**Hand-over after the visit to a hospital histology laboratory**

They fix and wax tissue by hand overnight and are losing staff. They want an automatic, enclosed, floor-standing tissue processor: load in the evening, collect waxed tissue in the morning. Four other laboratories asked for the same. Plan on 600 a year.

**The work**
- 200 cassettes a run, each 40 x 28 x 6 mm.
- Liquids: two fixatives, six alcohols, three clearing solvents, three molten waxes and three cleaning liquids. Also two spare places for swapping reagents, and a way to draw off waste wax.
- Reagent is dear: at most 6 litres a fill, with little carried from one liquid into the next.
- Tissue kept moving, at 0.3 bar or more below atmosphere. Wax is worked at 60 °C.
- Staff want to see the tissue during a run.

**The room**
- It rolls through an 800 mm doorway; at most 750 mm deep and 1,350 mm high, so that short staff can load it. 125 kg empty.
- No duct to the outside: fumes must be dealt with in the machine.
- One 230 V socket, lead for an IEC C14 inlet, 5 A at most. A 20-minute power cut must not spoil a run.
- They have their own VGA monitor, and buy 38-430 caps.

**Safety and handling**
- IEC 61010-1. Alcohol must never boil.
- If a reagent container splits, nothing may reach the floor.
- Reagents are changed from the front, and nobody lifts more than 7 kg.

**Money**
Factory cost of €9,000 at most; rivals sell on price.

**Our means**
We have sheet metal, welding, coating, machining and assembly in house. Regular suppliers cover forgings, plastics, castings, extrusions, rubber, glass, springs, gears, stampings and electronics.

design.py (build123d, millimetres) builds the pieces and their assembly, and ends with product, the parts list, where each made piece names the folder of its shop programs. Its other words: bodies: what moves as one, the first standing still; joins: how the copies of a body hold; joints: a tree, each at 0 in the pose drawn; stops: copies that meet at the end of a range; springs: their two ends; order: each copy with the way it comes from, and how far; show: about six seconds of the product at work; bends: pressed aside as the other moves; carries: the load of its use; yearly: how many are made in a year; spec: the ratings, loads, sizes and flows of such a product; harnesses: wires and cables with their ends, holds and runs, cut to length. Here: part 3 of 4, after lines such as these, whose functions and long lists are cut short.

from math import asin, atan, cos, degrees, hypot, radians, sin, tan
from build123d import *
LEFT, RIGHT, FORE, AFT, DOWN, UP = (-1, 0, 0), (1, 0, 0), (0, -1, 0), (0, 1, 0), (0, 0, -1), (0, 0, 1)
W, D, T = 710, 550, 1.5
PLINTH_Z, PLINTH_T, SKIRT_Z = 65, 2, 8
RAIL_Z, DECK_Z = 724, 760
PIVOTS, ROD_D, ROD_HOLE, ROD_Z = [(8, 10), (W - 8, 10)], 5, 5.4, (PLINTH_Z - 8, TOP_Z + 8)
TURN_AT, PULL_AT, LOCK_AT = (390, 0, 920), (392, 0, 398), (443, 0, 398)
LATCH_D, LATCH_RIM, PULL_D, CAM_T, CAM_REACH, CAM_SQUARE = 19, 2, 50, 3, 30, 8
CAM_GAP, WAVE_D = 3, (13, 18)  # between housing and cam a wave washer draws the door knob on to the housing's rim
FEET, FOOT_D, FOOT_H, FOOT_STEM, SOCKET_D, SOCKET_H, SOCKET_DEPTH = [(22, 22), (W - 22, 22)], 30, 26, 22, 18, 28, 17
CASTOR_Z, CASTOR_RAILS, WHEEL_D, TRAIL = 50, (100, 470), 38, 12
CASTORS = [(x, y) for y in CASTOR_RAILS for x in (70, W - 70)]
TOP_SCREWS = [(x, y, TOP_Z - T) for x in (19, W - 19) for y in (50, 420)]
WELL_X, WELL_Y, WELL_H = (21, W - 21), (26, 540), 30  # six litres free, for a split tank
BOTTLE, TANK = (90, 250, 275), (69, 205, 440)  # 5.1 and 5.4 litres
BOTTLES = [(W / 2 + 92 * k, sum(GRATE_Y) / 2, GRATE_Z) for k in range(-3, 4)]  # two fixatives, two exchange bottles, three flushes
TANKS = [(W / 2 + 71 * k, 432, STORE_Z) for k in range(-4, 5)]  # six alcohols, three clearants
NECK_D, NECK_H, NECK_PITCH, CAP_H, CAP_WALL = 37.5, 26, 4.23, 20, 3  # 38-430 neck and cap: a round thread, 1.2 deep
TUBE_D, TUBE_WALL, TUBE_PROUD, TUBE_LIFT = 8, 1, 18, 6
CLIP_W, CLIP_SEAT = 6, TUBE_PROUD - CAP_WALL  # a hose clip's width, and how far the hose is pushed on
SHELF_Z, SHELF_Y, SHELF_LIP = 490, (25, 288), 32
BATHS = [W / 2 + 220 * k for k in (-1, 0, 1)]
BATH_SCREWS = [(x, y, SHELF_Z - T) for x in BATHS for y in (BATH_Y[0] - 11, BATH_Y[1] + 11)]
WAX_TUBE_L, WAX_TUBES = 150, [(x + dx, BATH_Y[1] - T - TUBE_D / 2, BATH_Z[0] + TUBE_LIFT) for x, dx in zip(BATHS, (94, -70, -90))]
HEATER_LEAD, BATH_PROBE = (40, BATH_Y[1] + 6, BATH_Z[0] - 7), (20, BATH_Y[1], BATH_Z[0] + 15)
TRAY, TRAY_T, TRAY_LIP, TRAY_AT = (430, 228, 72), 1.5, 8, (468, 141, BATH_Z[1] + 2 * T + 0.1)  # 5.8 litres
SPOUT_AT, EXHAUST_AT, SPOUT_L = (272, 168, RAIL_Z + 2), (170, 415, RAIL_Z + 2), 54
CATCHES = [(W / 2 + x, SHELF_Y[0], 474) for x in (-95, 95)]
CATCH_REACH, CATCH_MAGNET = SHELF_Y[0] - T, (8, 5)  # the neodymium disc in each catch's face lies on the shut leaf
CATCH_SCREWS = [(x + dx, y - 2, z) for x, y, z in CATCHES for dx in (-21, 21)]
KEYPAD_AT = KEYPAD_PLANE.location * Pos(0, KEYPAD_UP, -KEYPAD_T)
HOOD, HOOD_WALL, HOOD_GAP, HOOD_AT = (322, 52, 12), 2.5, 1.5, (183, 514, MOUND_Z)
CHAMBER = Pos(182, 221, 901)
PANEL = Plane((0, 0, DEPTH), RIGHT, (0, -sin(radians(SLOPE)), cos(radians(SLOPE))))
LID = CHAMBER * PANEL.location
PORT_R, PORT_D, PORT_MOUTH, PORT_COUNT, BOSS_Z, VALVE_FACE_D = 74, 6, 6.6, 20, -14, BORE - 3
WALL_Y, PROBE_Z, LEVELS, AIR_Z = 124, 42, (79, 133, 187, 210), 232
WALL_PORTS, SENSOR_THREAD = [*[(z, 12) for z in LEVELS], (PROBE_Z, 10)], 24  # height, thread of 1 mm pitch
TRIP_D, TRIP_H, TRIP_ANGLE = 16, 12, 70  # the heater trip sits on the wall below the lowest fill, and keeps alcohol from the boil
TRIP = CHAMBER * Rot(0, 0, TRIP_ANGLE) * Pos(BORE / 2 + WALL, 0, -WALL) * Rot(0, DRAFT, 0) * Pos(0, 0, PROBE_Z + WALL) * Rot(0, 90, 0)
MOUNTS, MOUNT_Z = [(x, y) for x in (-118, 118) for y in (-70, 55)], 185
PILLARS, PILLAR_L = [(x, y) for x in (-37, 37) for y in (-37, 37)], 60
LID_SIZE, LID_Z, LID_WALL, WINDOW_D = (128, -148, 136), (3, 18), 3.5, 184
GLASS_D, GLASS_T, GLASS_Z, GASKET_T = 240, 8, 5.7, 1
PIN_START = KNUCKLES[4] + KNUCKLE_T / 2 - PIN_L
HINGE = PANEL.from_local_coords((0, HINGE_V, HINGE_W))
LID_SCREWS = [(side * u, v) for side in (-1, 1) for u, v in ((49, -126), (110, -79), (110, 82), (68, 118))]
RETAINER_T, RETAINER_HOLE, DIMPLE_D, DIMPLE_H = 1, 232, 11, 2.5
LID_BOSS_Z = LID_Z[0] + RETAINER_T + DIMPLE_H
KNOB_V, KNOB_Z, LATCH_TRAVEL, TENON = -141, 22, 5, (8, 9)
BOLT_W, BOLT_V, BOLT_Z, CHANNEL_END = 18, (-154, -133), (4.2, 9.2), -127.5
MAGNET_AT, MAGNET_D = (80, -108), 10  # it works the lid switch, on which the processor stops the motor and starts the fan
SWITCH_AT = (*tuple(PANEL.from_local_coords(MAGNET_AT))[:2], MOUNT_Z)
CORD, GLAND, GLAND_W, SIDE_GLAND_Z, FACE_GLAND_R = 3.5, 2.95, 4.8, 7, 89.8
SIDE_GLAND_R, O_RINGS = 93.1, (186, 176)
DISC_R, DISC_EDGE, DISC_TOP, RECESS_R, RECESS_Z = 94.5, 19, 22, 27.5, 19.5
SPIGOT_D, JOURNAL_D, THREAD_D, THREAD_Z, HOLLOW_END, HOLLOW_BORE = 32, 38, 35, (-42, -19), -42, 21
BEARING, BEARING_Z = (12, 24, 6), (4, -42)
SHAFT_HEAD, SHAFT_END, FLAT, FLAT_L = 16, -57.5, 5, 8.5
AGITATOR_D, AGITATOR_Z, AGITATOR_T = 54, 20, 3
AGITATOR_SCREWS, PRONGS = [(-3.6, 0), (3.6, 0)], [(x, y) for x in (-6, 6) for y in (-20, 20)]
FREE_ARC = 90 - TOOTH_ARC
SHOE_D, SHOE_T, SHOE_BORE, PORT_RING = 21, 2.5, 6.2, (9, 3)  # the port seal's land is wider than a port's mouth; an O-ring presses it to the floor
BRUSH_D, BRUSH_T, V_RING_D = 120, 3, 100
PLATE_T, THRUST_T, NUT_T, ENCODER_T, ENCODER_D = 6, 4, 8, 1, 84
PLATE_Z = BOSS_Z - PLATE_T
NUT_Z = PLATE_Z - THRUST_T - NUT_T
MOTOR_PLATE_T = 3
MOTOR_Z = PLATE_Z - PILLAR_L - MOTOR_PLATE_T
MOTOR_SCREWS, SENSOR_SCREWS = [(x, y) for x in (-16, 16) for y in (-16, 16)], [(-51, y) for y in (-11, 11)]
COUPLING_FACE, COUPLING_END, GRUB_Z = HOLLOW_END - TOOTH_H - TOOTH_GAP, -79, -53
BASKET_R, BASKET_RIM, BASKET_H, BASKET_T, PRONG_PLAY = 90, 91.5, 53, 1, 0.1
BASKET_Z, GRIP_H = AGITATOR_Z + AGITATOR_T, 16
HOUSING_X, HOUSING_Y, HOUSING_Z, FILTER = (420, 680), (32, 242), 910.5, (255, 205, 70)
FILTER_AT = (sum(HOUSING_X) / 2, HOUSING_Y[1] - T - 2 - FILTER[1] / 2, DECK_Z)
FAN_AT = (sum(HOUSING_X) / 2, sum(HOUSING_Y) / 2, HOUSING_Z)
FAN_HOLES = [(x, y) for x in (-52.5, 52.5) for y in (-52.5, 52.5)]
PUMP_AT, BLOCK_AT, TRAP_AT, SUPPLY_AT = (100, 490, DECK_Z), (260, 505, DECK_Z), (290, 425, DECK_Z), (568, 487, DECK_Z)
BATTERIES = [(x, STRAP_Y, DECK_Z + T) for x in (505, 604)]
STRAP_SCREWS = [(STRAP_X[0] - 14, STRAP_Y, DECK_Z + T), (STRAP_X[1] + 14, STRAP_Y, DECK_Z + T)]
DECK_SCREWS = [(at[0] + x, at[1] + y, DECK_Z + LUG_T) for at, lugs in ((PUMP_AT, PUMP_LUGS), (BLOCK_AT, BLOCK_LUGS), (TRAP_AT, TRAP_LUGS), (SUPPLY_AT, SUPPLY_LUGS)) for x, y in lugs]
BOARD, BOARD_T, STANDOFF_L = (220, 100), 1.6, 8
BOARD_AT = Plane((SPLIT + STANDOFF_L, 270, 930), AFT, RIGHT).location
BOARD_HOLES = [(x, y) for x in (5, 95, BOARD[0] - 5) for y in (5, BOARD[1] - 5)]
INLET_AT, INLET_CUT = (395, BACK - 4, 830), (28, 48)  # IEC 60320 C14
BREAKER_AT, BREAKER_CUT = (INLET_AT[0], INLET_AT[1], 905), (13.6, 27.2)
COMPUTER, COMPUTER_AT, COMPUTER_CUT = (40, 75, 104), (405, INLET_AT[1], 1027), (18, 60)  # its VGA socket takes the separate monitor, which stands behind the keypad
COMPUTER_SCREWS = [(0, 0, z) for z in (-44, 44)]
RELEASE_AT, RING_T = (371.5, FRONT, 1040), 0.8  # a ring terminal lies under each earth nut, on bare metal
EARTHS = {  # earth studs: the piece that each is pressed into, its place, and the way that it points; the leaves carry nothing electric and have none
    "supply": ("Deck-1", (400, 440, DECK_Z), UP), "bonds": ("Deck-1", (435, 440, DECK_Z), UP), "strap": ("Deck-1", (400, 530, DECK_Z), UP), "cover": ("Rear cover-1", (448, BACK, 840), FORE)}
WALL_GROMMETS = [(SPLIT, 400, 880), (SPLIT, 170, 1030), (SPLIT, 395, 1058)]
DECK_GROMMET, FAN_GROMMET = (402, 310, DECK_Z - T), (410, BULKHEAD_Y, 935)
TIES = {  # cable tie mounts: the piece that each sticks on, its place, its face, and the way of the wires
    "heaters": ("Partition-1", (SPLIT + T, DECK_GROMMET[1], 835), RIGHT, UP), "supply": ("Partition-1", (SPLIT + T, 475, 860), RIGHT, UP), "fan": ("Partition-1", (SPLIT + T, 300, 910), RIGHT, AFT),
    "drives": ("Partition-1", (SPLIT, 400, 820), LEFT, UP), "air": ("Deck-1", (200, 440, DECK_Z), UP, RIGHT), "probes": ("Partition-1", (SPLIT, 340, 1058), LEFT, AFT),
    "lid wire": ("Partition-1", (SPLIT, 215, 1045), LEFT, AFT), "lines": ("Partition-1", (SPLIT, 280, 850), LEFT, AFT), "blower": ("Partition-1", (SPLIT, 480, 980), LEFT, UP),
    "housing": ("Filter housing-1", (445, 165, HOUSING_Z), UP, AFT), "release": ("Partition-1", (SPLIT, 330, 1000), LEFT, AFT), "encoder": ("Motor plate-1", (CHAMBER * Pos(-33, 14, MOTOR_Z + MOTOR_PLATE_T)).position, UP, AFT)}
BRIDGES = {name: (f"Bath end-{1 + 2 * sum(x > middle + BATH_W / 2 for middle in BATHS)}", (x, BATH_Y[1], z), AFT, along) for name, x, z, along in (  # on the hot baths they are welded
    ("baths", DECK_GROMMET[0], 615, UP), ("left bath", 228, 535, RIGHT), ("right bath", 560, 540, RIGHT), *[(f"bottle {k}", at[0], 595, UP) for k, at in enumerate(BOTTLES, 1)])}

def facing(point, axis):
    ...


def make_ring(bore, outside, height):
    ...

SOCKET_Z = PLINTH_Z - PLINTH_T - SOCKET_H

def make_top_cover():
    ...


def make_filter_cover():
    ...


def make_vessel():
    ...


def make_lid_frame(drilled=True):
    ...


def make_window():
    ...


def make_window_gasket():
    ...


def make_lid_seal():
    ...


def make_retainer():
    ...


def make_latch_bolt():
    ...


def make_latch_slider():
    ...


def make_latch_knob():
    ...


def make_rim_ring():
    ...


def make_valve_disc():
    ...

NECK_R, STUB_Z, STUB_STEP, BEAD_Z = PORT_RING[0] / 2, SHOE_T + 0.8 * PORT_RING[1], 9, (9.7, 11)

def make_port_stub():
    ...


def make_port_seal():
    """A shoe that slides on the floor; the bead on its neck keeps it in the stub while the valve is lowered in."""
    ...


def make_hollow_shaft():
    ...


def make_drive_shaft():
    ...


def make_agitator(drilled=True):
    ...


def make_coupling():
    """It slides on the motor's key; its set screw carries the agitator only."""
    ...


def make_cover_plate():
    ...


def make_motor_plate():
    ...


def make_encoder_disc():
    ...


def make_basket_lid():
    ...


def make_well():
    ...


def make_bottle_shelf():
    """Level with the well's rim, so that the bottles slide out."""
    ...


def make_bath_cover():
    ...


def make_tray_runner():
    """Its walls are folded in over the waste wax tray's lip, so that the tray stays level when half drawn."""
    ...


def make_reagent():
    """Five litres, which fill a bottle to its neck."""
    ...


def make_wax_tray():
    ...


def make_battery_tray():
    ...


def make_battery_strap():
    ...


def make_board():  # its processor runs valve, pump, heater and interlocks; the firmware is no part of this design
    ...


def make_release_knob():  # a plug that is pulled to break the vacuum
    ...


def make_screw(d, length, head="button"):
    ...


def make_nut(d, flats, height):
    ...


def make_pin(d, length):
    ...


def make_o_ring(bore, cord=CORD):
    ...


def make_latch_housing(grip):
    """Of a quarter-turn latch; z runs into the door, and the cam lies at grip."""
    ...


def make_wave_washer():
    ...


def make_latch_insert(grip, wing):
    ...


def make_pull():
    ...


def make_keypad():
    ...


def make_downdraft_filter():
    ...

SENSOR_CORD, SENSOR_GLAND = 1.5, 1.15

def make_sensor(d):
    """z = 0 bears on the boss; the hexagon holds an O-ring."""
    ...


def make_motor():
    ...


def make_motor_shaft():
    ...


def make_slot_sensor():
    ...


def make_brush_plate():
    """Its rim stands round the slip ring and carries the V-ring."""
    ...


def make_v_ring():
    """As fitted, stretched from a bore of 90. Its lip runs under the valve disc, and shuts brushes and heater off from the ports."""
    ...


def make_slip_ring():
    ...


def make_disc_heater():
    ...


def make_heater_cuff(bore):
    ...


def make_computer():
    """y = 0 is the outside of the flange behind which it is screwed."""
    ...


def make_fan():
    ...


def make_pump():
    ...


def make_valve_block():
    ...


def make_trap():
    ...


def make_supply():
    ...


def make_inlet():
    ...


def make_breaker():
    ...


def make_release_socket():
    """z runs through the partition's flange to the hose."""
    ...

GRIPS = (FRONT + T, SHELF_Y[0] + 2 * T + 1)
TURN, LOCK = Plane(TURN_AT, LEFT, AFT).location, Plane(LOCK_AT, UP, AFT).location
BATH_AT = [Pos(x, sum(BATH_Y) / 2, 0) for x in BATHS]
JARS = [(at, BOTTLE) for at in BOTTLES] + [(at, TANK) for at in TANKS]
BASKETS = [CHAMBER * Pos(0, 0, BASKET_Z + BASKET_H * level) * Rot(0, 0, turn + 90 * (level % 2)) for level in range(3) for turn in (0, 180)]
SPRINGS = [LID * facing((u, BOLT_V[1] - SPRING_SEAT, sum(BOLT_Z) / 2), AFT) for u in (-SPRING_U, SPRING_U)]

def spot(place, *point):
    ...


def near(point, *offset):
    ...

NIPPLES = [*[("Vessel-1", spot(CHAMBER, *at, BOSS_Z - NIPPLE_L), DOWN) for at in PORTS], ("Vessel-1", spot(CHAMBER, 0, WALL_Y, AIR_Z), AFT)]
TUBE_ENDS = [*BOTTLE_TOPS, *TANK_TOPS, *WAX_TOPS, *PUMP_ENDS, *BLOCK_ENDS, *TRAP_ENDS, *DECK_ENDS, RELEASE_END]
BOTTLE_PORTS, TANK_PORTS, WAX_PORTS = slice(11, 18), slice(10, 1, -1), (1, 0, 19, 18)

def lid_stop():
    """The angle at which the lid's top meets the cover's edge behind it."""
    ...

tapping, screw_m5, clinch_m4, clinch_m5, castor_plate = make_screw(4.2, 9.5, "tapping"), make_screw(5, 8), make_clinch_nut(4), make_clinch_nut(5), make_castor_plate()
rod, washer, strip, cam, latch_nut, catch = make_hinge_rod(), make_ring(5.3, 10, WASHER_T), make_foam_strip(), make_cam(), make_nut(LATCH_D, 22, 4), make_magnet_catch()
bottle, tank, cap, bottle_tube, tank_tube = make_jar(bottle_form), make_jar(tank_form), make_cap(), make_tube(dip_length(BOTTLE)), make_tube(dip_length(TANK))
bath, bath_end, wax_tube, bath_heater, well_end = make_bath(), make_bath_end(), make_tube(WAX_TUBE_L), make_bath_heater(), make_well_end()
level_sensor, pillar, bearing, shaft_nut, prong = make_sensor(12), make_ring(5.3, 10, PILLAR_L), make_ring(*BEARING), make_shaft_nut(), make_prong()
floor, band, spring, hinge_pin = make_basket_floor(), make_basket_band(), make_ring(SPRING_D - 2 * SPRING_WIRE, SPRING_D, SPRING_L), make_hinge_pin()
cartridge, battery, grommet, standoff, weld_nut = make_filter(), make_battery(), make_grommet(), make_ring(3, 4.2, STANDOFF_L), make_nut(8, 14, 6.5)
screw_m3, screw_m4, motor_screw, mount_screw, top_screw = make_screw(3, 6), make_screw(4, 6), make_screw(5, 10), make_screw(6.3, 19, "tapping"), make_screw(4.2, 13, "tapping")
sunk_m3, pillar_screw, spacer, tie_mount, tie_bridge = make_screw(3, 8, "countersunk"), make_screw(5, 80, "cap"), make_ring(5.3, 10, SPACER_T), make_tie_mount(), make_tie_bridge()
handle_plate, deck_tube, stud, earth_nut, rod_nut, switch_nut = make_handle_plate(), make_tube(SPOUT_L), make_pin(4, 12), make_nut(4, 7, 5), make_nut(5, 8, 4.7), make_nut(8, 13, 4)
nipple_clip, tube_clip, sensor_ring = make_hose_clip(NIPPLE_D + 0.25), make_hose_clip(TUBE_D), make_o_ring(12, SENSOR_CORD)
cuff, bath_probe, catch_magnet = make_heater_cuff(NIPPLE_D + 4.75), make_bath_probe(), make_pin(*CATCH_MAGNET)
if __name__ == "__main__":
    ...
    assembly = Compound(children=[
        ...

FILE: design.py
        TURN * make_latch_insert(GRIPS[0], True),  # Door knob-1
        TURN * Pos(0, 0, GRIPS[0] - CAM_GAP) * make_wave_washer(),  # Wave washer-1
        LOCK * make_latch_housing(GRIPS[1]),  # Lock housing-1
        LOCK * make_latch_insert(GRIPS[1], False),  # Lock plug-1
        *[at * Pos(0, 0, T) * latch_nut for at in (TURN, LOCK)],  # Latch nut
        *[at * Pos(0, 0, grip) * cam for at, grip in zip((TURN, LOCK), GRIPS)],  # Cam
        *[at * Pos(0, 0, grip + CAM_T) * screw_m5 for at, grip in zip((TURN, LOCK), GRIPS)],  # Cam screw
        Plane(PULL_AT, RIGHT, AFT).location * make_pull(),  # Door pull-1
        *[Pos(at) * catch for at in CATCHES],  # Magnet catch
        *[facing(near(at, 0, -CATCH_REACH, 0), AFT) * catch_magnet for at in CATCHES],  # Catch magnet
        *[facing(at, FORE) * screw_m4 for at in CATCH_SCREWS],  # Catch screw
        *[facing((x, SHELF_Y[0] + T, z), AFT) * clinch_m4 for x, _, z in CATCH_SCREWS],  # Catch nut
        Pos() * make_top_cover(),  # Top cover-1
        *[facing(at, DOWN) * top_screw for at in TOP_SCREWS],  # Top screw
        KEYPAD_AT * make_keypad(),  # Keypad-1
        Pos(HOOD_AT) * make_downdraft_filter(),  # Downdraft filter-1
        Pos(HOOD_AT) * make_filter_cover(),  # Filter cover-1
        CHAMBER * make_vessel(),  # Vessel-1
        *[CHAMBER * facing((*at, MOUNT_Z - T), DOWN) * mount_screw for at in MOUNTS],  # Mount screw
        *[facing(at, out) * Pos(0, 0, -CLIP_SEAT) * nipple_clip for _, at, out in NIPPLES],  # Nipple clip
        *[facing(at, out) * Pos(0, 0, -CLIP_SEAT) * tube_clip for _, at, out in TUBE_ENDS],  # Tube clip
        *[Pos(NIPPLES[k][1]) * Pos(0, 0, 1.5) * cuff for k in WAX_PORTS],  # Hose heater
        Pos(SPOUT_AT) * Pos(0, 0, 6) * make_heater_cuff(TUBE_D),  # Spout heater-1
        *[CHAMBER * facing((0, WALL_Y, z), AFT) * level_sensor for z in LEVELS],  # Level sensor
        CHAMBER * facing((0, WALL_Y, PROBE_Z), AFT) * make_sensor(10),  # Thermistor-1
        *[CHAMBER * facing((0, WALL_Y + SENSOR_GLAND / 2, z), AFT) * sensor_ring for z in LEVELS],  # Sensor O-ring
        CHAMBER * facing((0, WALL_Y + SENSOR_GLAND / 2, PROBE_Z), AFT) * make_o_ring(10, SENSOR_CORD),  # Thermistor O-ring-1
        TRIP * make_pin(TRIP_D, TRIP_H),  # Heater trip-1
        CHAMBER * Pos(SWITCH_AT) * Pos(0, 0, -16) * make_pin(8, 40),  # Lid switch-1
        *[CHAMBER * Pos(SWITCH_AT) * Pos(0, 0, z) * switch_nut for z in (0, -T - 4)],  # Switch nut
        CHAMBER * make_rim_ring(),  # Rim ring-1
        CHAMBER * Pos(0, 0, SIDE_GLAND_Z) * make_o_ring(O_RINGS[0]),  # Wall O-ring-1
        CHAMBER * Pos(0, 0, GLAND / 2) * make_o_ring(O_RINGS[1]),  # Floor O-ring-1
        CHAMBER * make_valve_disc(),  # Valve disc-1
        CHAMBER * Pos(PORT_R, 0, 0) * make_port_stub(),  # Port stub-1
        CHAMBER * Pos(PORT_R, 0, 0) * make_port_seal(),  # Port seal-1
        CHAMBER * Pos(PORT_R, 0, (SHOE_T + STUB_Z) / 2) * make_o_ring(*PORT_RING),  # Port O-ring-1
        CHAMBER * make_hollow_shaft(),  # Hollow shaft-1
        *[CHAMBER * Pos(0, 0, z) * bearing for z in BEARING_Z],  # Bearing

        CHAMBER * Pos(0, 0, RECESS_Z - 6) * make_ring(SHAFT_HEAD - 0.3, BEARING[1] + 0.1, 5),  # Shaft seal-1
        CHAMBER * make_drive_shaft(),  # Drive shaft-1
        CHAMBER * Pos(0, 0, AGITATOR_Z) * make_agitator(),  # Agitator-1
        *[CHAMBER * Pos(*at, BASKET_Z) * prong for at in PRONGS],  # Prong
        *[CHAMBER * Pos(*at, BASKET_Z) * sunk_m3 for at in AGITATOR_SCREWS],  # Agitator screw
        CHAMBER * make_disc_heater(),  # Disc heater-1
        CHAMBER * make_slip_ring(),  # Slip ring-1
        CHAMBER * Pos(0, 0, BRUSH_T) * make_v_ring(),  # V-ring-1
        CHAMBER * make_brush_plate(),  # Brush plate-1
        CHAMBER * Pos(0, 0, PLATE_Z) * make_cover_plate(),  # Cover plate-1
        CHAMBER * Pos(0, 0, PLATE_Z - THRUST_T) * make_ring(THREAD_D + 0.1, 52, THRUST_T),  # Thrust bearing-1
        *[CHAMBER * Pos(0, 0, z) * shaft_nut for z in (NUT_Z, NUT_Z - ENCODER_T - NUT_T)],  # Shaft nut
        CHAMBER * Pos(0, 0, NUT_Z - ENCODER_T) * make_encoder_disc(),  # Encoder disc-1
        CHAMBER * make_slot_sensor(),  # Slot sensor-1
        *[CHAMBER * facing((*at, PLATE_Z - 3), DOWN) * screw_m3 for at in SENSOR_SCREWS],  # Sensor screw
        *[CHAMBER * Pos(*at, PLATE_Z - PILLAR_L) * pillar for at in PILLARS],  # Pillar
        CHAMBER * make_coupling(),  # Coupling-1
        CHAMBER * Pos(0, 0, COUPLING_FACE) * make_ring(BEARING[0] + 0.1, 15, HOLLOW_END - COUPLING_FACE),  # Shaft spacer-1
        CHAMBER * facing((-FLAT - 10, 0, GRUB_Z), LEFT) * make_screw(5, 10, "set"),  # Set screw-1
        CHAMBER * Pos(0, 0, MOTOR_Z) * make_motor_plate(),  # Motor plate-1
        CHAMBER * Pos(0, 0, MOTOR_Z) * make_motor(),  # Gear motor-1
        CHAMBER * Pos(0, 0, MOTOR_Z) * make_motor_shaft(),  # Motor shaft-1
        *[CHAMBER * Pos(*at, MOTOR_Z + MOTOR_PLATE_T) * motor_screw for at in MOTOR_SCREWS],  # Motor screw
        *[CHAMBER * facing((*at, MOTOR_Z), DOWN) * pillar_screw for at in PILLARS],  # Pillar screw
        *[at * floor for at in BASKETS],  # Basket floor
        *[at * band for at in BASKETS],  # Basket band
        CHAMBER * Pos(0, 0, BASKET_Z + 3 * BASKET_H) * make_basket_lid(),  # Basket lid-1
        LID * make_lid_frame(),  # Lid frame-1
        LID * Pos(0, 0, GLASS_Z) * make_window(),  # Window-1
        LID * Pos(0, 0, LID_Z[1] - LID_WALL - GASKET_T) * make_window_gasket(),  # Window gasket-1
        LID * make_lid_seal(),  # Lid seal-1
        LID * Pos(0, 0, LID_Z[0]) * make_retainer(),  # Retainer-1
        LID * facing((*MAGNET_AT, LID_Z[1] - LID_WALL), DOWN) * make_pin(MAGNET_D, MAGNET_D),  # Lid magnet-1
        *[LID * facing((*at, LID_BOSS_Z - RETAINER_T), DOWN) * screw_m4 for at in LID_SCREWS],  # Lid screw
        *[CHAMBER * facing(HINGE + Vector(way) * PIN_START, way) * hinge_pin for way in (LEFT, RIGHT)],  # Hinge pin
        LID * make_latch_bolt(),  # Latch bolt-1
        LID * Pos(0, KNOB_V, 0) * make_latch_slider(),  # Latch slider-1
        LID * Pos(0, KNOB_V, KNOB_Z) * make_latch_knob(),  # Latch knob-1
        LID * facing((0, KNOB_V, BOLT_Z[0]), DOWN) * make_screw(4, 30, "countersunk"),  # Knob screw-1
        *[at * spring for at in SPRINGS],  # Latch spring
        Pos() * make_well(),  # Spill well-1
        *[Pos(x, 0, 0) * well_end for x in (WELL_X[0], WELL_X[1] - T)],  # Well end
        Pos() * make_bottle_shelf(),  # Bottle shelf-1
        *[Pos(at) * bottle for at in BOTTLES],  # Bottle
        Pos(BOTTLES[3]) * make_reagent(),  # Reagent-1
        *[Pos(at) * tank for at in TANKS],  # Tank
        *[Pos(at) * Pos(0, 0, size[2] + NECK_H) * cap for at, size in JARS],  # Cap
        *[Pos(at) * Pos(0, 0, TUBE_LIFT) * bottle_tube for at in BOTTLES],  # Bottle tube
        *[Pos(at) * Pos(0, 0, TUBE_LIFT) * tank_tube for at in TANKS],  # Tank tube
        *[at * bath for at in BATH_AT],  # Wax bath
        *[at * Rot(0, 0, turn) * bath_end for at in BATH_AT for turn in (0, 180)],  # Bath end
        *[Pos(at) * wax_tube for at in WAX_TUBES],  # Wax tube
        *[Pos(near(BATH_PROBE, x, 0, 0)) * bath_probe for x in BATHS],  # Bath probe
        *[at * bath_heater for at in BATH_AT],  # Bath heater
        *[facing(at, DOWN) * screw_m4 for at in BATH_SCREWS],  # Bath screw
        *[Pos(x, y, SHELF_Z + T) * clinch_m4 for x, y, _ in BATH_SCREWS],  # Bath nut
        Pos() * make_bath_cover(),  # Bath cover-1
        Pos() * make_tray_runner(),  # Tray runner-1
        Pos(TRAY_AT) * make_wax_tray(),  # Wax tray-1
        *[Pos(FILTER_AT) * Pos(0, 0, k * FILTER[2]) * cartridge for k in (0, 1)],  # Filter
        Pos(FAN_AT) * make_fan(),  # Fan-1
        *[Pos(FAN_AT) * Pos(*at, 4) * tapping for at in FAN_HOLES],  # Fan screw
        Pos(PUMP_AT) * make_pump(),  # Air pump-1
        Pos(BLOCK_AT) * make_valve_block(),  # Air valves-1
        Pos(TRAP_AT) * make_trap(),  # Vapour trap-1
        Pos(SUPPLY_AT) * make_supply(),  # Power supply-1
        *[Pos(at) * battery for at in BATTERIES],  # Battery
        Pos() * make_battery_tray(),  # Battery tray-1
        Pos() * make_battery_strap(),  # Battery strap-1
        *[Pos(at) * tapping for at in DECK_SCREWS + STRAP_SCREWS],  # Deck screw
        BOARD_AT * make_board(),  # Control board-1
        *[BOARD_AT * Pos(*at, -STANDOFF_L) * standoff for at in BOARD_HOLES],  # Standoff
        *[BOARD_AT * Pos(*at, BOARD_T) * screw_m3 for at in BOARD_HOLES],  # Board screw
        Pos(COMPUTER_AT) * make_computer(),  # Computer-1
        *[facing(near(COMPUTER_AT, *at), AFT) * screw_m3 for at in COMPUTER_SCREWS],  # Computer screw
        Pos(INLET_AT) * make_inlet(),  # Mains inlet-1
        Pos(BREAKER_AT) * make_breaker(),  # Battery breaker-1
        *[facing(at, out) * Pos(0, 0, -T) * stud for _, at, out in EARTHS.values()],  # Earth stud
        *[facing(at, out) * Pos(0, 0, RING_T) * earth_nut for _, at, out in EARTHS.values()],  # Earth nut
        *[facing(at, RIGHT) * grommet for at in WALL_GROMMETS],  # Grommet
        Pos(DECK_GROMMET) * grommet,  # Grommet-4
        facing(FAN_GROMMET, AFT) * grommet,  # Grommet-5
        *[Plane(at, along, face).location * tie_mount for _, at, face, along in TIES.values()],  # Tie mount
        *[Plane(at, Vector(along).cross(Vector(face)), face).location * tie_bridge for _, at, face, along in BRIDGES.values()],  # Tie bridge
        facing(RELEASE_AT, AFT) * make_release_socket(),  # Release socket-1
        facing(RELEASE_AT, AFT) * Pos(0, 0, T) * make_nut(10, 16, 5),  # Release nut-1
        facing(RELEASE_AT, FORE) * Pos(0, 0, 3) * make_release_knob(),  # Release knob-1
    ])


def made(material, finish, **more):
    return {"material": material, "finish": finish, **more}


def bought(name, finish=None, material=None, grams=None, **more):
    return {"bought": name, **{k: v for k, v in (("finish", finish), ("material", material), ("grams", grams)) if v}, **more}


def thread(male, d, pitch, a, b):
    return {"male": male, "d": d, "pitch": pitch, "from": a if isinstance(a, tuple) else (0, 0, a), "to": b if isinstance(b, tuple) else (0, 0, b)}


def each(name, count, first=1):
    return [f"{name}-{k}" for k in range(first, first + count)]


def put(copies, way=None, travel=0, **more):
    return {"put": [copies] if isinstance(copies, str) else copies, **({"from": way, "travel": travel} if way else {}), **more}


def lid_way(u, v, w):
    return tuple(PANEL.x_dir * u + PANEL.y_dir * v + PANEL.z_dir * w)


STEEL, S304, S316, S420, WHITE, GREY, BLACK, BRIGHT = "steel DC01", "stainless steel 304", "stainless steel 316", "stainless steel 420", "#e6e4df paint", "#d2d3cd paint", "black plastic", "stainless steel"
CARCASS = ["Left side", "Right side", "Deck", "Partition", "Bulkhead", "Chamber plate", "Wax shelf", "Lock keeper", "Filter housing", "Battery tray", "Cross rail"]
LEAVES = ["Service panel", "Filter door", "Left door", "Right door"]
PIECES = {
    **{name: made(STEEL, WHITE) for name in [*CARCASS, *LEAVES, "Rear cover"]},
    **{name: made(S304, BRIGHT) for name in ("Castor rail", "Cam", "Retainer", "Latch bolt", "Latch spring", "Cover plate", "Motor plate", "Encoder disc", "Coupling",
                                             "Spill well", "Well end", "Bottle shelf", "Wax bath", "Bath end", "Bath cover", "Tray runner", "Wax tube", "Wax spout", "Battery strap")},
    **{name: made(S316, BRIGHT) for name in ("Valve disc", "Port stub", "Hollow shaft", "Drive shaft", "Agitator", "Prong", "Basket floor", "Basket band", "Basket lid")},
    "Lid seal": made("rubber FKM", "black rubber"),
    "Port seal": made("PTFE", "white plastic"),
    **{name: made("HDPE", "#eeeee4 plastic", threads=[thread(True, NECK_D, NECK_PITCH, size[2] + 8, size[2] + NECK_H)]) for name, size in (("Bottle", BOTTLE), ("Tank", TANK))},
    **{name: made("PTFE", "white plastic") for name in ("Rim ring", "Bottle tube", "Tank tube")},
    **{name: made("acetal (POM)", BLACK) for name in ("Latch slider", "Latch knob")},
    "Exhaust tube": made(S304, BRIGHT, folder="wax_spout"),
    "Handle plate": made("mild steel S235", WHITE),
    "Foot": made("free-cutting steel 11SMnPb30", "zinc steel", threads=[thread(True, 10, 1.5, FOOT_H + 3, FOOT_H + FOOT_STEM)]),
    "Foot socket": made(S304, BRIGHT, threads=[thread(False, 10, 1.5, 0, SOCKET_DEPTH)]),
    "Hinge rod": made(S304, BRIGHT, threads=[thread(True, ROD_D, 0.8, 0, 9)]),
    "Plinth": made(S304, BRIGHT, threads=[thread(False, ROD_D, 0.8, (*at, PLINTH_Z - PLINTH_T), (*at, PLINTH_Z)) for at in PIVOTS]),
    "Foam strip": made("foam", "black rubber"),
    "Top cover": made("cast polyurethane", GREY),
    "Filter cover": made("ABS", "#e6e4df plastic"),
    "Vessel": made("PPS-GF40", "#1e2026 plastic"),
    "Lid frame": made("aluminium A356", "#dcdbd5 paint"),
    "Window": made("borosilicate glass 3.3", "clear"),
    "Window gasket": made("silicone", "#d8d8d4 rubber"),
    "Cap": made("PP", "#2f62b0 plastic", threads=[thread(False, NECK_D, NECK_PITCH, 1 - CAP_H, -2)]),
    "Wax tray": made("PP", "#f0f0ea plastic"),
    "Release knob": made("acetal (POM)", "#c0281e plastic"),
    "Control board": made("FR4", "green plastic"),
    **{name: made(STEEL, WHITE) for name in ("Cover guide", "Fume duct", "Duct floor")},
    **{name: made("foam", "black rubber") for name in ("Duct gasket", "Filter gasket")},
    **dict.fromkeys(("Castor screw", "Base screw", "Cam screw"), bought("ISO7380 M5x8")),
    **dict.fromkeys(("Castor nut", "Base nut"), bought("CLINCH M5", BRIGHT, S420)),  # hardened, to bite into stainless sheet
    **dict.fromkeys(("Catch screw", "Bath screw"), bought("ISO7380 M4x6")),
    **dict.fromkeys(("Catch nut", "Bath nut"), bought("CLINCH M4", BRIGHT, S420)),
    **dict.fromkeys(("Rear screw", "Panel screw", "Fan screw", "Blower screw", "Deck screw"), bought("TAPPING 4.2x9.5")),
    **dict.fromkeys(("Sensor screw", "Board screw", "Computer screw"), bought("ISO7380 M3x6")),
    "Top screw": bought("TAPPING 4.2x13"), "Mount screw": bought("TAPPING 6.3x19"), "Rod nut": bought("ISO4032 M5"), "Switch nut": bought("ISO4035 M8x1"),
    # The screws of castors, cams, drive, agitator and knob come with a locking patch.
    "Motor screw": bought("ISO7380 M5x10"), "Pillar screw": bought("ISO4762 M5x80"), "Set screw": bought("ISO4026 M5x10"),
    "Lid screw": bought("ISO7380 M4x6", BRIGHT, S316), "Agitator screw": bought("ISO10642 M3x8", BRIGHT, S316), "Knob screw": bought("ISO10642 M4x30", BRIGHT, S316),
    "Hinge pin": bought("hinge pin 4 x 32, knurled at one end", BRIGHT, S304, 4), "Door washer": bought("NYLON M5"), "Door spacer": bought("spacer 5.3 x 10 x 2", BLACK, "PA6", 1), "Bearing": bought("BEARING 6901"),
    "Standoff": bought("STANDOFF M3x8"), "Earth stud": bought("STUD M4x12", BRIGHT, S420), "Earth nut": bought("ISO10511 M4"), "Lid magnet": bought("MAGNET 10x10"),
    **{f"{name} O-ring": bought(f"ORING {bore}x{cord}", "black rubber", "rubber FKM") for name, bore, cord in (("Wall", O_RINGS[0], CORD), ("Floor", O_RINGS[1], CORD), ("Port", *PORT_RING), ("Sensor", 12, SENSOR_CORD), ("Thermistor", 10, SENSOR_CORD))},
    "Shaft seal": bought("rotary shaft seal 16 x 24 x 5, FKM", "black rubber", "rubber FKM", 3), "V-ring": bought("V-ring seal VA-100, FKM", "black rubber", "rubber FKM", 20),
    **dict.fromkeys(("Castor plate", "Castor fork"), bought("low swivel castor 38 mm, 75 kg", "zinc steel", "steel", 55)), "Castor wheel": bought("low swivel castor 38 mm, 75 kg", BLACK, "PA6", 25),
    "Hole plug": bought("snap-in hole plug 13 mm", BLACK, "PA6", 1),
    "Weld nut": bought("hexagon weld nut DIN 929 M8", WHITE, STEEL, 6, threads=[thread(False, 8, 1.25, 0, 6.5)]),
    "Handle": bought("tapered handle 27 x 106 with M8 stud", BLACK, "bakelite", 90, threads=[thread(True, 8, 1.25, -14, 0)]),
    "Knob housing": bought("quarter-turn latch with wing knob", BLACK, "zinc", 25, threads=[thread(True, LATCH_D, 1, 0, 18)]),
    "Door knob": bought("quarter-turn latch with wing knob", BLACK, "zinc", 30, threads=[thread(False, 5, 0.8, GRIPS[0] - 7, GRIPS[0] + CAM_T)]),
    "Wave washer": bought("wave spring washer 13 x 18, three turns, free height 5, 40 N at 3 mm", BRIGHT, "stainless spring steel 301", 1),  # its seats and the knob's are greased
    "Lock housing": bought("quarter-turn cam lock", BLACK, "zinc", 30, threads=[thread(True, LATCH_D, 1, 0, 22)]),
    "Lock plug": bought("quarter-turn cam lock", BLACK, "zinc", 20, threads=[thread(False, 5, 0.8, GRIPS[1] - 7, GRIPS[1] + CAM_T)]),
    "Latch nut": bought("latch nut M19 x 1", "zinc steel", "steel", 5, threads=[thread(False, LATCH_D, 1, 0, 4)]),
    "Door pull": bought("round snap-in flush pull 57 mm", BLACK, "PA6", 14),
    "Magnet catch": bought("magnetic door catch 25 N", "white plastic", "PA6", 23), "Catch magnet": bought("magnetic door catch 25 N", "chrome", "NdFeB", 2),
    "Reagent": bought("xylene, 5 litres", "clear", "liquid xylene", 4300, prop=True),
    "Keypad": bought("membrane keypad, 26 embossed keys on a 4 x 7 matrix", "#e3e8f0 plastic", "PET", 45),
    "Filter": bought("fume filter cartridge 255 x 205 x 70, carbon or permanganate", "dark grey plastic", "PP", 1500),
    "Downdraft filter": bought("carbon filter cartridge 290 x 30 x 110", "dark grey plastic", "PP", 450),
    "Nipple clip": bought("spring band hose clip 11.5 mm", "zinc steel", "steel", 2), "Tube clip": bought("spring band hose clip 11 mm", "zinc steel", "steel", 2),
    "Lid switch": bought("reed switch in a threaded barrel, M8 x 1", BLACK, "PA6", 5, threads=[thread(True, 8, 1, 0, 40)]),
    "Level sensor": bought("optical liquid level sensor 5 V, M12 x 1", BRIGHT, S316, 20, threads=[thread(True, 12, 1, -SENSOR_THREAD, 0)]),
    "Thermistor": bought("NTC 10k screw-in probe, M10 x 1", BRIGHT, S316, 15, threads=[thread(True, 10, 1, -SENSOR_THREAD, 0)]),
    "Disc heater": bought("self-adhesive foil heater 24 V 240 W with 100 C thermostat and thermal fuse", "#c8742c plastic", "polyimide", 15),  # aluminium backed, on an adhesive for 150 C
    "Heater trip": bought("sealed bimetal thermostat, opens at 65 C, 15 A 24 V dc", BLACK, "bakelite", 5),
    "Slip ring": bought("pancake slip ring, two tracks 15 A, the outer live over 45 degrees only, one brush 4 mm wide on each", "green plastic", "FR4", 50),
    "Brush plate": bought("pancake slip ring, two tracks 15 A, the outer live over 45 degrees only, one brush 4 mm wide on each", "green plastic", "FR4", 70),
    "Thrust bearing": bought("needle thrust bearing AXK 3552 with two AS washers", "steel", "steel", 28),
    "Shaft nut": bought("shaft nut KM7, M35 x 1.5", "steel", "steel", 60, threads=[thread(False, THREAD_D, 1.5, 0, NUT_T)]),
    "Slot sensor": bought("slotted opto switch 5 V", BLACK, "PC", 5),
    "Pillar": bought("spacer 5.3 x 10 x 60", "zinc steel", "steel", 26), "Shaft spacer": bought("spacer 12.1 x 15 x 6", "steel", "steel", 3),
    "Gear motor": bought("planetary gear motor 24 V 25 W, 7 rpm, 24 Nm, with Hall encoder, keyed shaft 12 mm", "dark grey paint", "steel", 1300, threads=[thread(False, 5, 0.8, (*at, 0), (*at, -10)) for at in MOTOR_SCREWS]),
    "Motor shaft": bought("planetary gear motor 24 V 25 W, 7 rpm, 24 Nm, with Hall encoder, keyed shaft 12 mm", "steel", "steel", 25),
    "Bath heater": bought("silicone heating mat 24 V 150 W with potted leads, 80 C thermostat and thermal fuse", "#b5482a rubber", "silicone", 90),
    "Bath probe": bought("NTC 10k surface probe with potted leads", "aluminium", "aluminium", 3),
    "Hose heater": bought("trace heating sleeve 24 V 12 W, self-limiting at 65 C", "#b5482a rubber", "silicone", 6),
    "Spout heater": bought("heating cuff 24 V 6 W, self-limiting at 65 C", "#b5482a rubber", "silicone", 8),
    "Blower": bought("radial fan 97 x 33, brushless, 24 V 10 W", BLACK, "PBT-GF30", 180),
    "Computer": bought("fanless embedded PC 24 V 8 W with VGA, USB, RS-232 port and clock", "aluminium", "aluminium", 300, threads=[thread(False, 3, 0.5, near(at, 0, -T, 0), near(at, 0, -8, 0)) for at in COMPUTER_SCREWS]),
    "Fan": bought("fan 120 x 32 with finger guard, 24 V 6 W", BLACK, "PBT-GF30", 220),
    "Air pump": bought("diaphragm air pump 24 V 20 W, 15 l/min", "aluminium", "aluminium", 900),
    "Air valves": bought("manifold of three solenoid valves 24 V 3 W with pressure transducer", "aluminium", "aluminium", 600),
    "Vapour trap": bought("vapour catch pot 150 ml", "#eeeee4 plastic", "PP", 120),
    "Power supply": bought("enclosed power supply 230 V to 24 V 850 W with fan and fused battery charger", "zinc steel", "aluminium", 1700),
    "Battery": bought("sealed lead-acid battery 12 V 12 Ah", "dark grey plastic", "ABS", 3700),
    "Mains inlet": bought("snap-in mains inlet IEC C14 with two-pole switch and two T10A fuses", BLACK, "PA6", 40),
    "Battery breaker": bought("snap-in rocker switch with thermal breaker, 20 A 48 V dc", BLACK, "PA6", 15),  # on the batteries the heaters run one at a time
    "Grommet": bought("snap-in cable grommet for a 32 mm hole", BLACK, "PA6", 2),
    "Release socket": bought("bulkhead socket 6 mm with O-ring and hose barb, M10 x 1", "white plastic", "PVDF", 4, threads=[thread(True, 10, 1, 0, 12)]),
    "Tie mount": bought("self-adhesive cable tie mount 19 x 19", "white plastic", "PA6", 1), "Tie bridge": bought("weld-on cable tie bridge", BRIGHT, S304, 2),
    "Release nut": bought("ISO4035 M10x1"),
}
for name, piece in PIECES.items():
    if "bought" not in piece:
        piece.setdefault("folder", name.lower().replace(" ", "_"))

JAR_PARTS = list(zip(each("Bottle", 7) + each("Tank", 9), each("Cap", 16), each("Bottle tube", 7) + each("Tank tube", 9), each("Tube clip", 16)))
CLIPS = list(zip(each("Nipple clip", len(NIPPLES)) + each("Tube clip", len(TUBE_ENDS)), NIPPLES + TUBE_ENDS))
STUDS = {name: (f"Earth stud-{k}", f"Earth nut-{k}") for k, name in enumerate(EARTHS, 1)}
BATH_PARTS = [(f"Wax bath-{k}", *each("Bath end", 2, 2 * k - 1), f"Wax tube-{k}", f"Bath heater-{k}", f"Bath probe-{k}") for k in (1, 2, 3)]
BASKET_PARTS = list(zip(each("Basket floor", 6), each("Basket band", 6)))
AXIS, LID_OPEN, DOOR_OPEN = spot(CHAMBER, 0, 0, 0), lid_stop(), 124
DOORS_OPEN = {"right door": 110, "left door": 110}
LID_UP = {"latch": LATCH_TRAVEL, "lid": LID_OPEN}

BODIES = {
    "cabinet": ["Plinth-1"],
    **{f"{name} {k}": [f"Castor {name}-{k}"] for name in ("fork", "wheel") for k in (1, 2, 3, 4)},
    **{f"foot {k}": [f"Foot-{k}"] for k in (1, 2)},
    "left door": ["Left door-1"],
    "right door": ["Right door-1", "Door pull-1", "Lock housing-1", "Latch nut-2"],
    "lock": ["Lock plug-1", "Cam-2", "Cam screw-2"],
    "filter door": ["Filter door-1", "Knob housing-1", "Latch nut-1", "Wave washer-1"],
    "door knob": ["Door knob-1", "Cam-1", "Cam screw-1"],
    "lid": ["Lid frame-1", "Window-1", "Window gasket-1", "Lid seal-1", "Retainer-1", "Lid magnet-1", *each("Lid screw", 8), *each("Latch spring", 2), *each("Hinge pin", 2)],
    "latch": ["Latch bolt-1", "Latch slider-1", "Latch knob-1", "Knob screw-1"],
    "valve": ["Valve disc-1", "Port stub-1", "Port seal-1", "Port O-ring-1", "Hollow shaft-1", *each("Bearing", 2), "Shaft seal-1", "Disc heater-1", "Slip ring-1", "Thrust bearing-1", *each("Shaft nut", 2), "Encoder disc-1"],
    "agitator": ["Drive shaft-1", "Agitator-1", *each("Prong", 4), *each("Agitator screw", 2), "Shaft spacer-1", "Coupling-1", "Set screw-1", "Motor shaft-1", *[c for parts in BASKET_PARTS[:5] for c in parts]],
    "top basket": list(BASKET_PARTS[5]),
    "basket lid": ["Basket lid-1"],
    "bath cover": ["Bath cover-1", "Tray runner-1"],
    "wax tray": ["Wax tray-1"],
    "bottle": [*JAR_PARTS[3], "Reagent-1"],
    "filter": ["Filter-2"],
    "filter cover": ["Filter cover-1"],
    "release knob": ["Release knob-1"],
}


def joint(name, kind, on, at, axis, limits=None, **more):
    return {"name": name, "type": kind, "on": on, "moves": name, "at": at, "axis": axis, **({"range": limits} if limits else {}), **more}


JOINTS = [
    *[joint(f"fork {k}", "hinge", "cabinet", (*at, CASTOR_Z), UP) for k, at in enumerate(CASTORS, 1)],
    *[joint(f"wheel {k}", "hinge", f"fork {k}", (x, y + TRAIL, WHEEL_D / 2), RIGHT) for k, (x, y) in enumerate(CASTORS, 1)],
    *[joint(f"foot {k}", "screw", "cabinet", (*at, SOCKET_Z), UP, [0, 900], pitch=1.5) for k, at in enumerate(FEET, 1)],  # screwed up off the floor, to roll; it also goes down, to level
    joint("left door", "hinge", "cabinet", (*PIVOTS[0], PLINTH_Z), DOWN, [0, DOOR_OPEN], holds_by="hand", after={"right door": 110}),
    joint("right door", "hinge", "cabinet", (*PIVOTS[1], PLINTH_Z), UP, [0, DOOR_OPEN], holds_by="hand"),
    joint("lock", "hinge", "right door", LOCK_AT, FORE, [0, 90], holds_by=["Lock housing-1", "Lock plug-1"]),
    joint("filter door", "hinge", "cabinet", (*PIVOTS[1], DECK_Z), UP, [0, DOOR_OPEN], holds_by="hand", after={"door knob": 90}),
    joint("door knob", "hinge", "filter door", TURN_AT, AFT, [0, 90], holds_by=["Knob housing-1", "Door knob-1"]),
    joint("lid", "hinge", "cabinet", spot(CHAMBER, *HINGE), LEFT, [0, LID_OPEN], holds_by="hand", after={"latch": LATCH_TRAVEL}),
    joint("latch", "slide", "lid", spot(LID, 0, KNOB_V, BOLT_Z[1]), lid_way(0, 1, 0), [0, LATCH_TRAVEL]),
    joint("valve", "hinge", "cabinet", AXIS, UP, holds_by=["Rim ring-1", "Valve disc-1"]),
    joint("agitator", "hinge", "valve", AXIS, UP, [-FREE_ARC, FREE_ARC]),  # the motor turns it all round, and past the free arc it drags the valve along
    joint("basket lid", "slide", "agitator", AXIS, UP, [0, 200], comes_out=True, holds_by="hand", after=LID_UP),
    joint("top basket", "slide", "agitator", AXIS, UP, [0, 130], comes_out=True, holds_by="hand", after={**LID_UP, "basket lid": 200}),
    joint("wax tray", "slide", "bath cover", TRAY_AT, FORE, [0, 280], comes_out=True, after=DOORS_OPEN),
    joint("bath cover", "slide", "cabinet", TRAY_AT, FORE, [0, 260], comes_out=True, after=DOORS_OPEN),
    joint("bottle", "slide", "cabinet", BOTTLES[3], FORE, [0, 200], comes_out=True, after=DOORS_OPEN),  # then its cap is unscrewed, and stays on the hose with tube and clip
    joint("filter", "slide", "cabinet", FILTER_AT, FORE, [0, 250], comes_out=True, after={"door knob": 90, "filter door": 110}),
    joint("filter cover", "slide", "cabinet", HOOD_AT, UP, [0, 40], loose=True),
    joint("release knob", "slide", "cabinet", RELEASE_AT, FORE, [0, 25], comes_out=True, after={"door knob": 90, "filter door": 110}),
]

JOINS = [
    *[["Plinth-1", c, "weld"] for c in each("Castor rail", 2) + each("Foot socket", 2)],
    *[[side, c, "weld"] for side in ("Left side-1", "Right side-1") for c in ("Deck-1", "Wax shelf-1", "Cross rail-1")],  # spot welds; the rail is TIG welded
    ["Left side-1", "Chamber plate-1", "weld"], ["Partition-1", "Chamber plate-1", "weld"], ["Partition-1", "Bulkhead-1", "weld"], ["Right side-1", "Bulkhead-1", "weld"], ["Wax shelf-1", "Lock keeper-1", "weld"],
    *[[f"Handle plate-{k}", c, "weld"] for k, side in enumerate(("Left side-1", "Right side-1"), 1) for c in (side, f"Weld nut-{k}")],
    *[["Deck-1", c, "weld"] for c in ("Partition-1", "Filter housing-1", "Battery tray-1", "Cover guide-1", "Wax spout-1", "Exhaust tube-1")],
    *[["Fume duct-1", c, "weld"] for c in ("Duct floor-1", "Left side-1", "Partition-1")], ["Duct gasket-1", "Fume duct-1", "glue"], ["Filter gasket-1", "Filter housing-1", "glue"],
    *[[f"Castor nut-{k + 1}", f"Castor rail-{k // 8 + 1}", "press"] for k in range(16)], *[[c, "Plinth-1", "press"] for c in each("Base nut", 6)],
    *[[c, "Wax shelf-1", "press"] for c in each("Catch nut", 4)], *[[f"Bath nut-{k + 1}", f"Bath end-{k + 2 - 2 * (k % 2)}", "press"] for k in range(6)],
    *[[STUDS[name][0], on, "press"] for name, (on, *_) in EARTHS.items()],
    *[[c, "Plinth-1", "snap"] for c in each("Hole plug", 2)],
    *[[c, "Partition-1", "press"] for c in each("Standoff", 6)],
    *[[c, "Partition-1", "snap"] for c in [*each("Grommet", 3), "Mains inlet-1", "Battery breaker-1"]],
    *[[f"Tie mount-{k}", on, "glue"] for k, (on, *_) in enumerate(TIES.values(), 1)], *[[f"Tie bridge-{k}", on, "weld"] for k, (on, *_) in enumerate(BRIDGES.values(), 1)],
    ["Grommet-4", "Deck-1", "snap"], ["Grommet-5", "Bulkhead-1", "snap"], ["Door pull-1", "Right door-1", "snap"],
    ["Foam strip-1", "Left side-1", "glue"], ["Foam strip-2", "Partition-1", "glue"], ["Keypad-1", "Top cover-1", "glue"],
    ["Window gasket-1", "Lid frame-1", "glue"], ["Lid magnet-1", "Lid frame-1", "glue"], *[[c, "Battery tray-1", "rests"] for c in each("Battery", 2)],
    ["Downdraft filter-1", "Top cover-1", "rests"], ["Filter-1", "Deck-1", "rests"], ["Spill well-1", "Plinth-1", "rests"], ["Tray runner-1", "Bath cover-1", "weld"],
    *[[c, "Spill well-1", "weld"] for c in each("Well end", 2)],

    *[[c, "Spill well-1", "rests"] for c in ["Bottle shelf-1", *each("Tank", 9)]], *[[c, "Bottle shelf-1", "rests"] for c in each("Bottle", 7) if c not in BODIES["bottle"]], ["Reagent-1", "Bottle-4", "rests"],
    *[[clip, on, "clamp"] for clip, (on, *_) in CLIPS], *[[clip, stopper, "rests"] for _, stopper, _, clip in JAR_PARTS],
    *[j for body, a, b, tube, heater, probe in BATH_PARTS for j in ([body, a, "weld"], [body, b, "weld"], [tube, a, "weld"], [heater, body, "glue"], [probe, a, "glue"])],
    *[[f"Hose heater-{k}", f"Nipple clip-{port + 1}", "press"] for k, port in enumerate(WAX_PORTS, 1)], ["Spout heater-1", "Wax spout-1", "press"],
    *[[*parts, "weld"] for parts in BASKET_PARTS],
    *[[f"Basket floor-{k}", f"Basket band-{k - 2}" if k > 2 else "Agitator-1", "rests"] for k in range(1, 6)],
    *[[c, "Lid frame-1", "press"] for c in each("Hinge pin", 2)],
    *[[c, "Hollow shaft-1", "press"] for c in ("Bearing-1", "Bearing-2", "Shaft seal-1")],
    *[[c, "Valve disc-1", "weld"] for c in ("Hollow shaft-1", "Port stub-1")], *[[c, "Agitator-1", "weld"] for c in each("Prong", 4)],  # laser welds, tight all round and dressed flush
    ["Slip ring-1", "Hollow shaft-1", "glue"], ["Disc heater-1", "Valve disc-1", "glue"], ["Disc heater-1", "Slip ring-1", "solder"], ["Port seal-1", "Port stub-1", "snap"],
    ["V-ring-1", "Brush plate-1", "press"], ["Brush plate-1", "Vessel-1", "glue"],  # bedded in fluorosilicone sealant
    ["Heater trip-1", "Vessel-1", "glue"],  # heat-conducting epoxy
]


def clips(*copies):
    return [clip for clip, (on, *_) in CLIPS if on in copies]


LID_OUT, LID_IN = lid_way(0, 0, 1), lid_way(0, 0, -1)
# Earth nuts, hose clips and tie mounts are listed with the pieces that they sit on; nuts and clips are made fast only when their wires and hoses go on
ORDER = [
    put("Plinth-1"), put(each("Base nut", 6) + each("Foot socket", 2), DOWN, 60),
    *[step for k in (1, 2) for step in ({"group": f"rail {k}", "steps": [put(f"Castor rail-{k}"), put(each("Castor nut", 8, 8 * k - 7), UP, 20)]}, put(f"@rail {k}", DOWN, 60))],
    *[put([f"Castor {name}-{k}" for name in ("plate", "fork", "wheel")], DOWN, 60) for k in (1, 2, 3, 4)], put(each("Castor screw", 16), DOWN, 55), put(each("Foot", 2), DOWN, 50),
    put("Hole plug-1", LEFT, 10), put("Hole plug-2", RIGHT, 10),
    {"group": "carcass", "steps": [
        put("Deck-1"), put(each("Earth stud", 3), DOWN, 50), put(["Wax spout-1", "Exhaust tube-1"], UP, 60),
        {"group": "partition", "steps": [put("Partition-1"), put(each("Standoff", 6), LEFT, 20)]}, put("@partition", UP, 40), put("Filter housing-1", UP, 340), put("Bulkhead-1", RIGHT, 360),
        put("Battery tray-1", UP, 340), put("Chamber plate-1", LEFT, 40), put("Cover guide-1", DOWN, 40),
        {"group": "duct", "steps": [put("Fume duct-1"), put("Duct floor-1", DOWN, 20)]}, put("@duct", LEFT, 40),
        *[{"group": side, "steps": [put(f"{side}-1"), put(f"Handle plate-{k}", way, 40), put(f"Weld nut-{k}", way, 40)]} for k, side, way in ((1, "Left side", RIGHT), (2, "Right side", LEFT))],
        {"group": "shelf", "steps": [put("Wax shelf-1"), put(each("Catch nut", 4), path=[(0, 10, 0), (0, 0, -40)]), put("Lock keeper-1", DOWN, 40)]},
        put("@Left side", LEFT, 40), put("@shelf", RIGHT, 720), put("@Right side", RIGHT, 40), put("Cross rail-1", FORE, 30)]},
    put("@carcass", UP, 30), *[put(each("Base screw", 3, first), path=[(0, 0, 20), (x, 0, 0), (0, 520, 0)]) for first, x in ((1, 40), (4, -40))],
    put(each("Grommet", 3), RIGHT, 20), put("Grommet-4", UP, 20), put("Grommet-5", AFT, 20), put(each("Foam strip", 2), FORE, 30),
    put("Duct gasket-1", UP, 20), put("Filter gasket-1", path=[(0, 0, -30), (0, -260, 0)]), put("Spout heater-1", DOWN, 30),
    *[step for k, (body, a, b, tube, heater, probe) in enumerate(BATH_PARTS, 1) for step in (
        {"group": f"bath {k}", "steps": [
            {"group": f"rear end {k}", "steps": [put(a), put(f"Bath nut-{2 * k}", UP, 160), put([f"Tie bridge-{j}" for j, (on, *_) in enumerate(BRIDGES.values(), 1) if on == a], AFT, 30)]},
            {"group": f"front end {k}", "steps": [put(b), put(f"Bath nut-{2 * k - 1}", UP, 160)]},
            put(body), put(f"@rear end {k}", AFT, 30), put(tube, FORE, 240), put(f"@front end {k}", FORE, 30), put(heater, path=[(0, -14, 0), (0, 0, -40)]),
            put(probe, AFT, 20), put(clips(tube), UP, 20)]}, put(f"@bath {k}", FORE, 310))],
    put(each("Bath screw", 6), DOWN, 90), *[put([f"Magnet catch-{k}", f"Catch magnet-{k}"], FORE, 30) for k in (1, 2)], put(each("Catch screw", 4), FORE, 40),
    *[put(f"Tie mount-{k}", face, 20) for k, (_, _, face, _) in enumerate(TIES.values(), 1) if k < len(TIES)],
    {"group": "well", "steps": [put("Spill well-1"), put("Well end-1", LEFT, 20), put("Well end-2", RIGHT, 20)]}, put("@well", FORE, 560),
    put("Bottle shelf-1", path=[(0, 0, WELL_H), (0, -280, 0)]),
    *[step for k, (store, stopper, tube, clip) in enumerate(JAR_PARTS, 1) for step in (
        {"group": f"store {k}", "steps": [put(store), *([put("Reagent-1", in_place="poured")] if store in BODIES["bottle"] else []), put(stopper, UP, 30), put(tube, UP, 480), put(clip, UP, 30)]},
        put(f"@store {k}", path=[(0, 0, WELL_H), (0, 240, 0)] if "Tank" in store else [(0, -280, 0)]))],
    {"group": "valve", "steps": [
        put("Valve disc-1"), put("Port stub-1", DOWN, 20), put("Hollow shaft-1", DOWN, 20), put("Disc heater-1", DOWN, 70), put("Bearing-1", UP, 30), put("Shaft seal-1", UP, 20), put("Drive shaft-1", UP, 90),
        put("Bearing-2", DOWN, 30), put("Slip ring-1", DOWN, 80), {"group": "port seal", "steps": [put("Port seal-1"), put("Port O-ring-1", UP, 20)]}, put("@port seal", DOWN, 70),
        {"group": "agitator", "steps": [put("Agitator-1"), put(each("Prong", 4), UP, 10)]}, put("@agitator", UP, 20), put(each("Agitator screw", 2), UP, 30)]},
    {"group": "lid", "steps": [
        put("Lid frame-1"), put(each("Latch spring", 2), LID_IN, 20), put("Latch bolt-1", lid_way(0, -1, 0), 30), put("Latch slider-1", LID_OUT, 20), put("Latch knob-1", LID_OUT, 20), put("Knob screw-1", LID_IN, 40),
        put(["Window gasket-1", "Lid magnet-1"], LID_IN, 20), put("Window-1", LID_IN, 20), put("Lid seal-1", LID_IN, 20), put("Retainer-1", LID_IN, 20), put(each("Lid screw", 8), LID_IN, 20)]},
    *[{"group": f"basket {k}", "steps": [put(a), put(b, UP, 70)]} for k, (a, b) in enumerate(BASKET_PARTS, 1)],
    {"group": "chamber", "steps": [
        put("Vessel-1"), put("Brush plate-1", UP, 320), put("V-ring-1", UP, 300),
        {"group": "rim ring", "steps": [put("Rim ring-1"), put(["Wall O-ring-1", "Floor O-ring-1"], DOWN, 20)]}, put("@rim ring", UP, 300), put("@valve", UP, 360),
        put(["Cover plate-1"], DOWN, 60), put("Thrust bearing-1", DOWN, 60), put("Shaft nut-1", DOWN, 60), put("Encoder disc-1", DOWN, 60), put("Shaft nut-2", DOWN, 60),
        put("Slot sensor-1", path=[(-7, 0, 0), (0, 0, -60)]), put(each("Sensor screw", 2), DOWN, 60), put("Shaft spacer-1", DOWN, 30), put("Coupling-1", DOWN, 50), put("Set screw-1", LEFT, 150), put(each("Pillar", 4), DOWN, 70),
        {"group": "drive", "steps": [put(["Gear motor-1", "Motor shaft-1"]), put("Motor plate-1", UP, 30), put([*each("Motor screw", 4), f"Tie mount-{len(TIES)}"], UP, 30)]},
        put("@drive", DOWN, 40), put(each("Pillar screw", 4), DOWN, 180),
        put([*each("Sensor O-ring", 4), "Thermistor O-ring-1"], AFT, 80), put([*each("Level sensor", 4), "Thermistor-1", clips("Vessel-1")[-1]], AFT, 80), put(clips("Vessel-1")[:-1], DOWN, 180), put(each("Hose heater", 4), DOWN, 180),
        put("Heater trip-1", AFT, 80),
        *[put(f"@basket {k}", UP, 280) for k in range(1, 7)], put("Basket lid-1", UP, 120),
        put("@lid", turn={"at": spot(LID, 0, BOLT_V[0] + 3, BOLT_Z[1]), "axis": RIGHT, "angle": 6}, path=[(0, 8, 2), (0, 0, 100)]),
        put("Hinge pin-1", LEFT, 60), put("Hinge pin-2", RIGHT, 60)]},
    {"group": "lid switch", "steps": [put("Lid switch-1"), put("Switch nut-1", UP, 30)]}, put("@lid switch", UP, 30), put("Switch nut-2", path=[(0, 0, -50), (0, -140, 0)]),
    put("@chamber", UP, 420), put(each("Mount screw", 4), path=[(0, 0, -60), (0, -320, 0)]),
    put("Blower-1", AFT, 120), put(each("Blower screw", 2), path=[(0, 0, -50), (0, 100, 0)]), put(["Air pump-1", "Air valves-1"], AFT, 120), put(each("Deck screw", 4), path=[(0, 0, 140), (0, 120, 0)]),
    put(["Vapour trap-1", "Power supply-1", *each("Battery", 2), "Fan-1"], UP, 420), put("Battery strap-1", UP, 420),
    put(each("Deck screw", 6, 5) + each("Fan screw", 4), UP, 420), put(each("Earth nut", 3), UP, 420), put(["Mains inlet-1", "Battery breaker-1"], AFT, 50),
    put("Control board-1", RIGHT, 40), put(each("Board screw", 6), RIGHT, 40), put("Computer-1", path=[(0, -10, 0), (0, 0, 130)]), put(each("Computer screw", 2), AFT, 20),
    put("Release socket-1", FORE, 50), *[put(c, path=[(0, 35, 0), (30, 0, 0), (0, 0, 100)]) for c in ("Release nut-1", clips("Release socket-1"))], put("Release knob-1", FORE, 30),
    put("Filter-1", FORE, 260), put("Filter-2", FORE, 260),
    put(clips("Air pump-1", "Air valves-1"), path=[(0, 0, 50), (0, 120, 0)]), put(clips("Vapour trap-1", "Exhaust tube-1"), UP, 420), put(clips("Wax spout-1"), path=[(0, 0, 30), (0, -190, 0)]),
    {"group": "bath cover", "steps": [put("Bath cover-1"), put("Tray runner-1", UP, 10)]}, put("@bath cover", FORE, 280), put("Wax tray-1", FORE, 280),
    put(each("Door washer", 4), FORE, 30), put("Service panel-1", FORE, 60), put("Left door-1", FORE, 30),
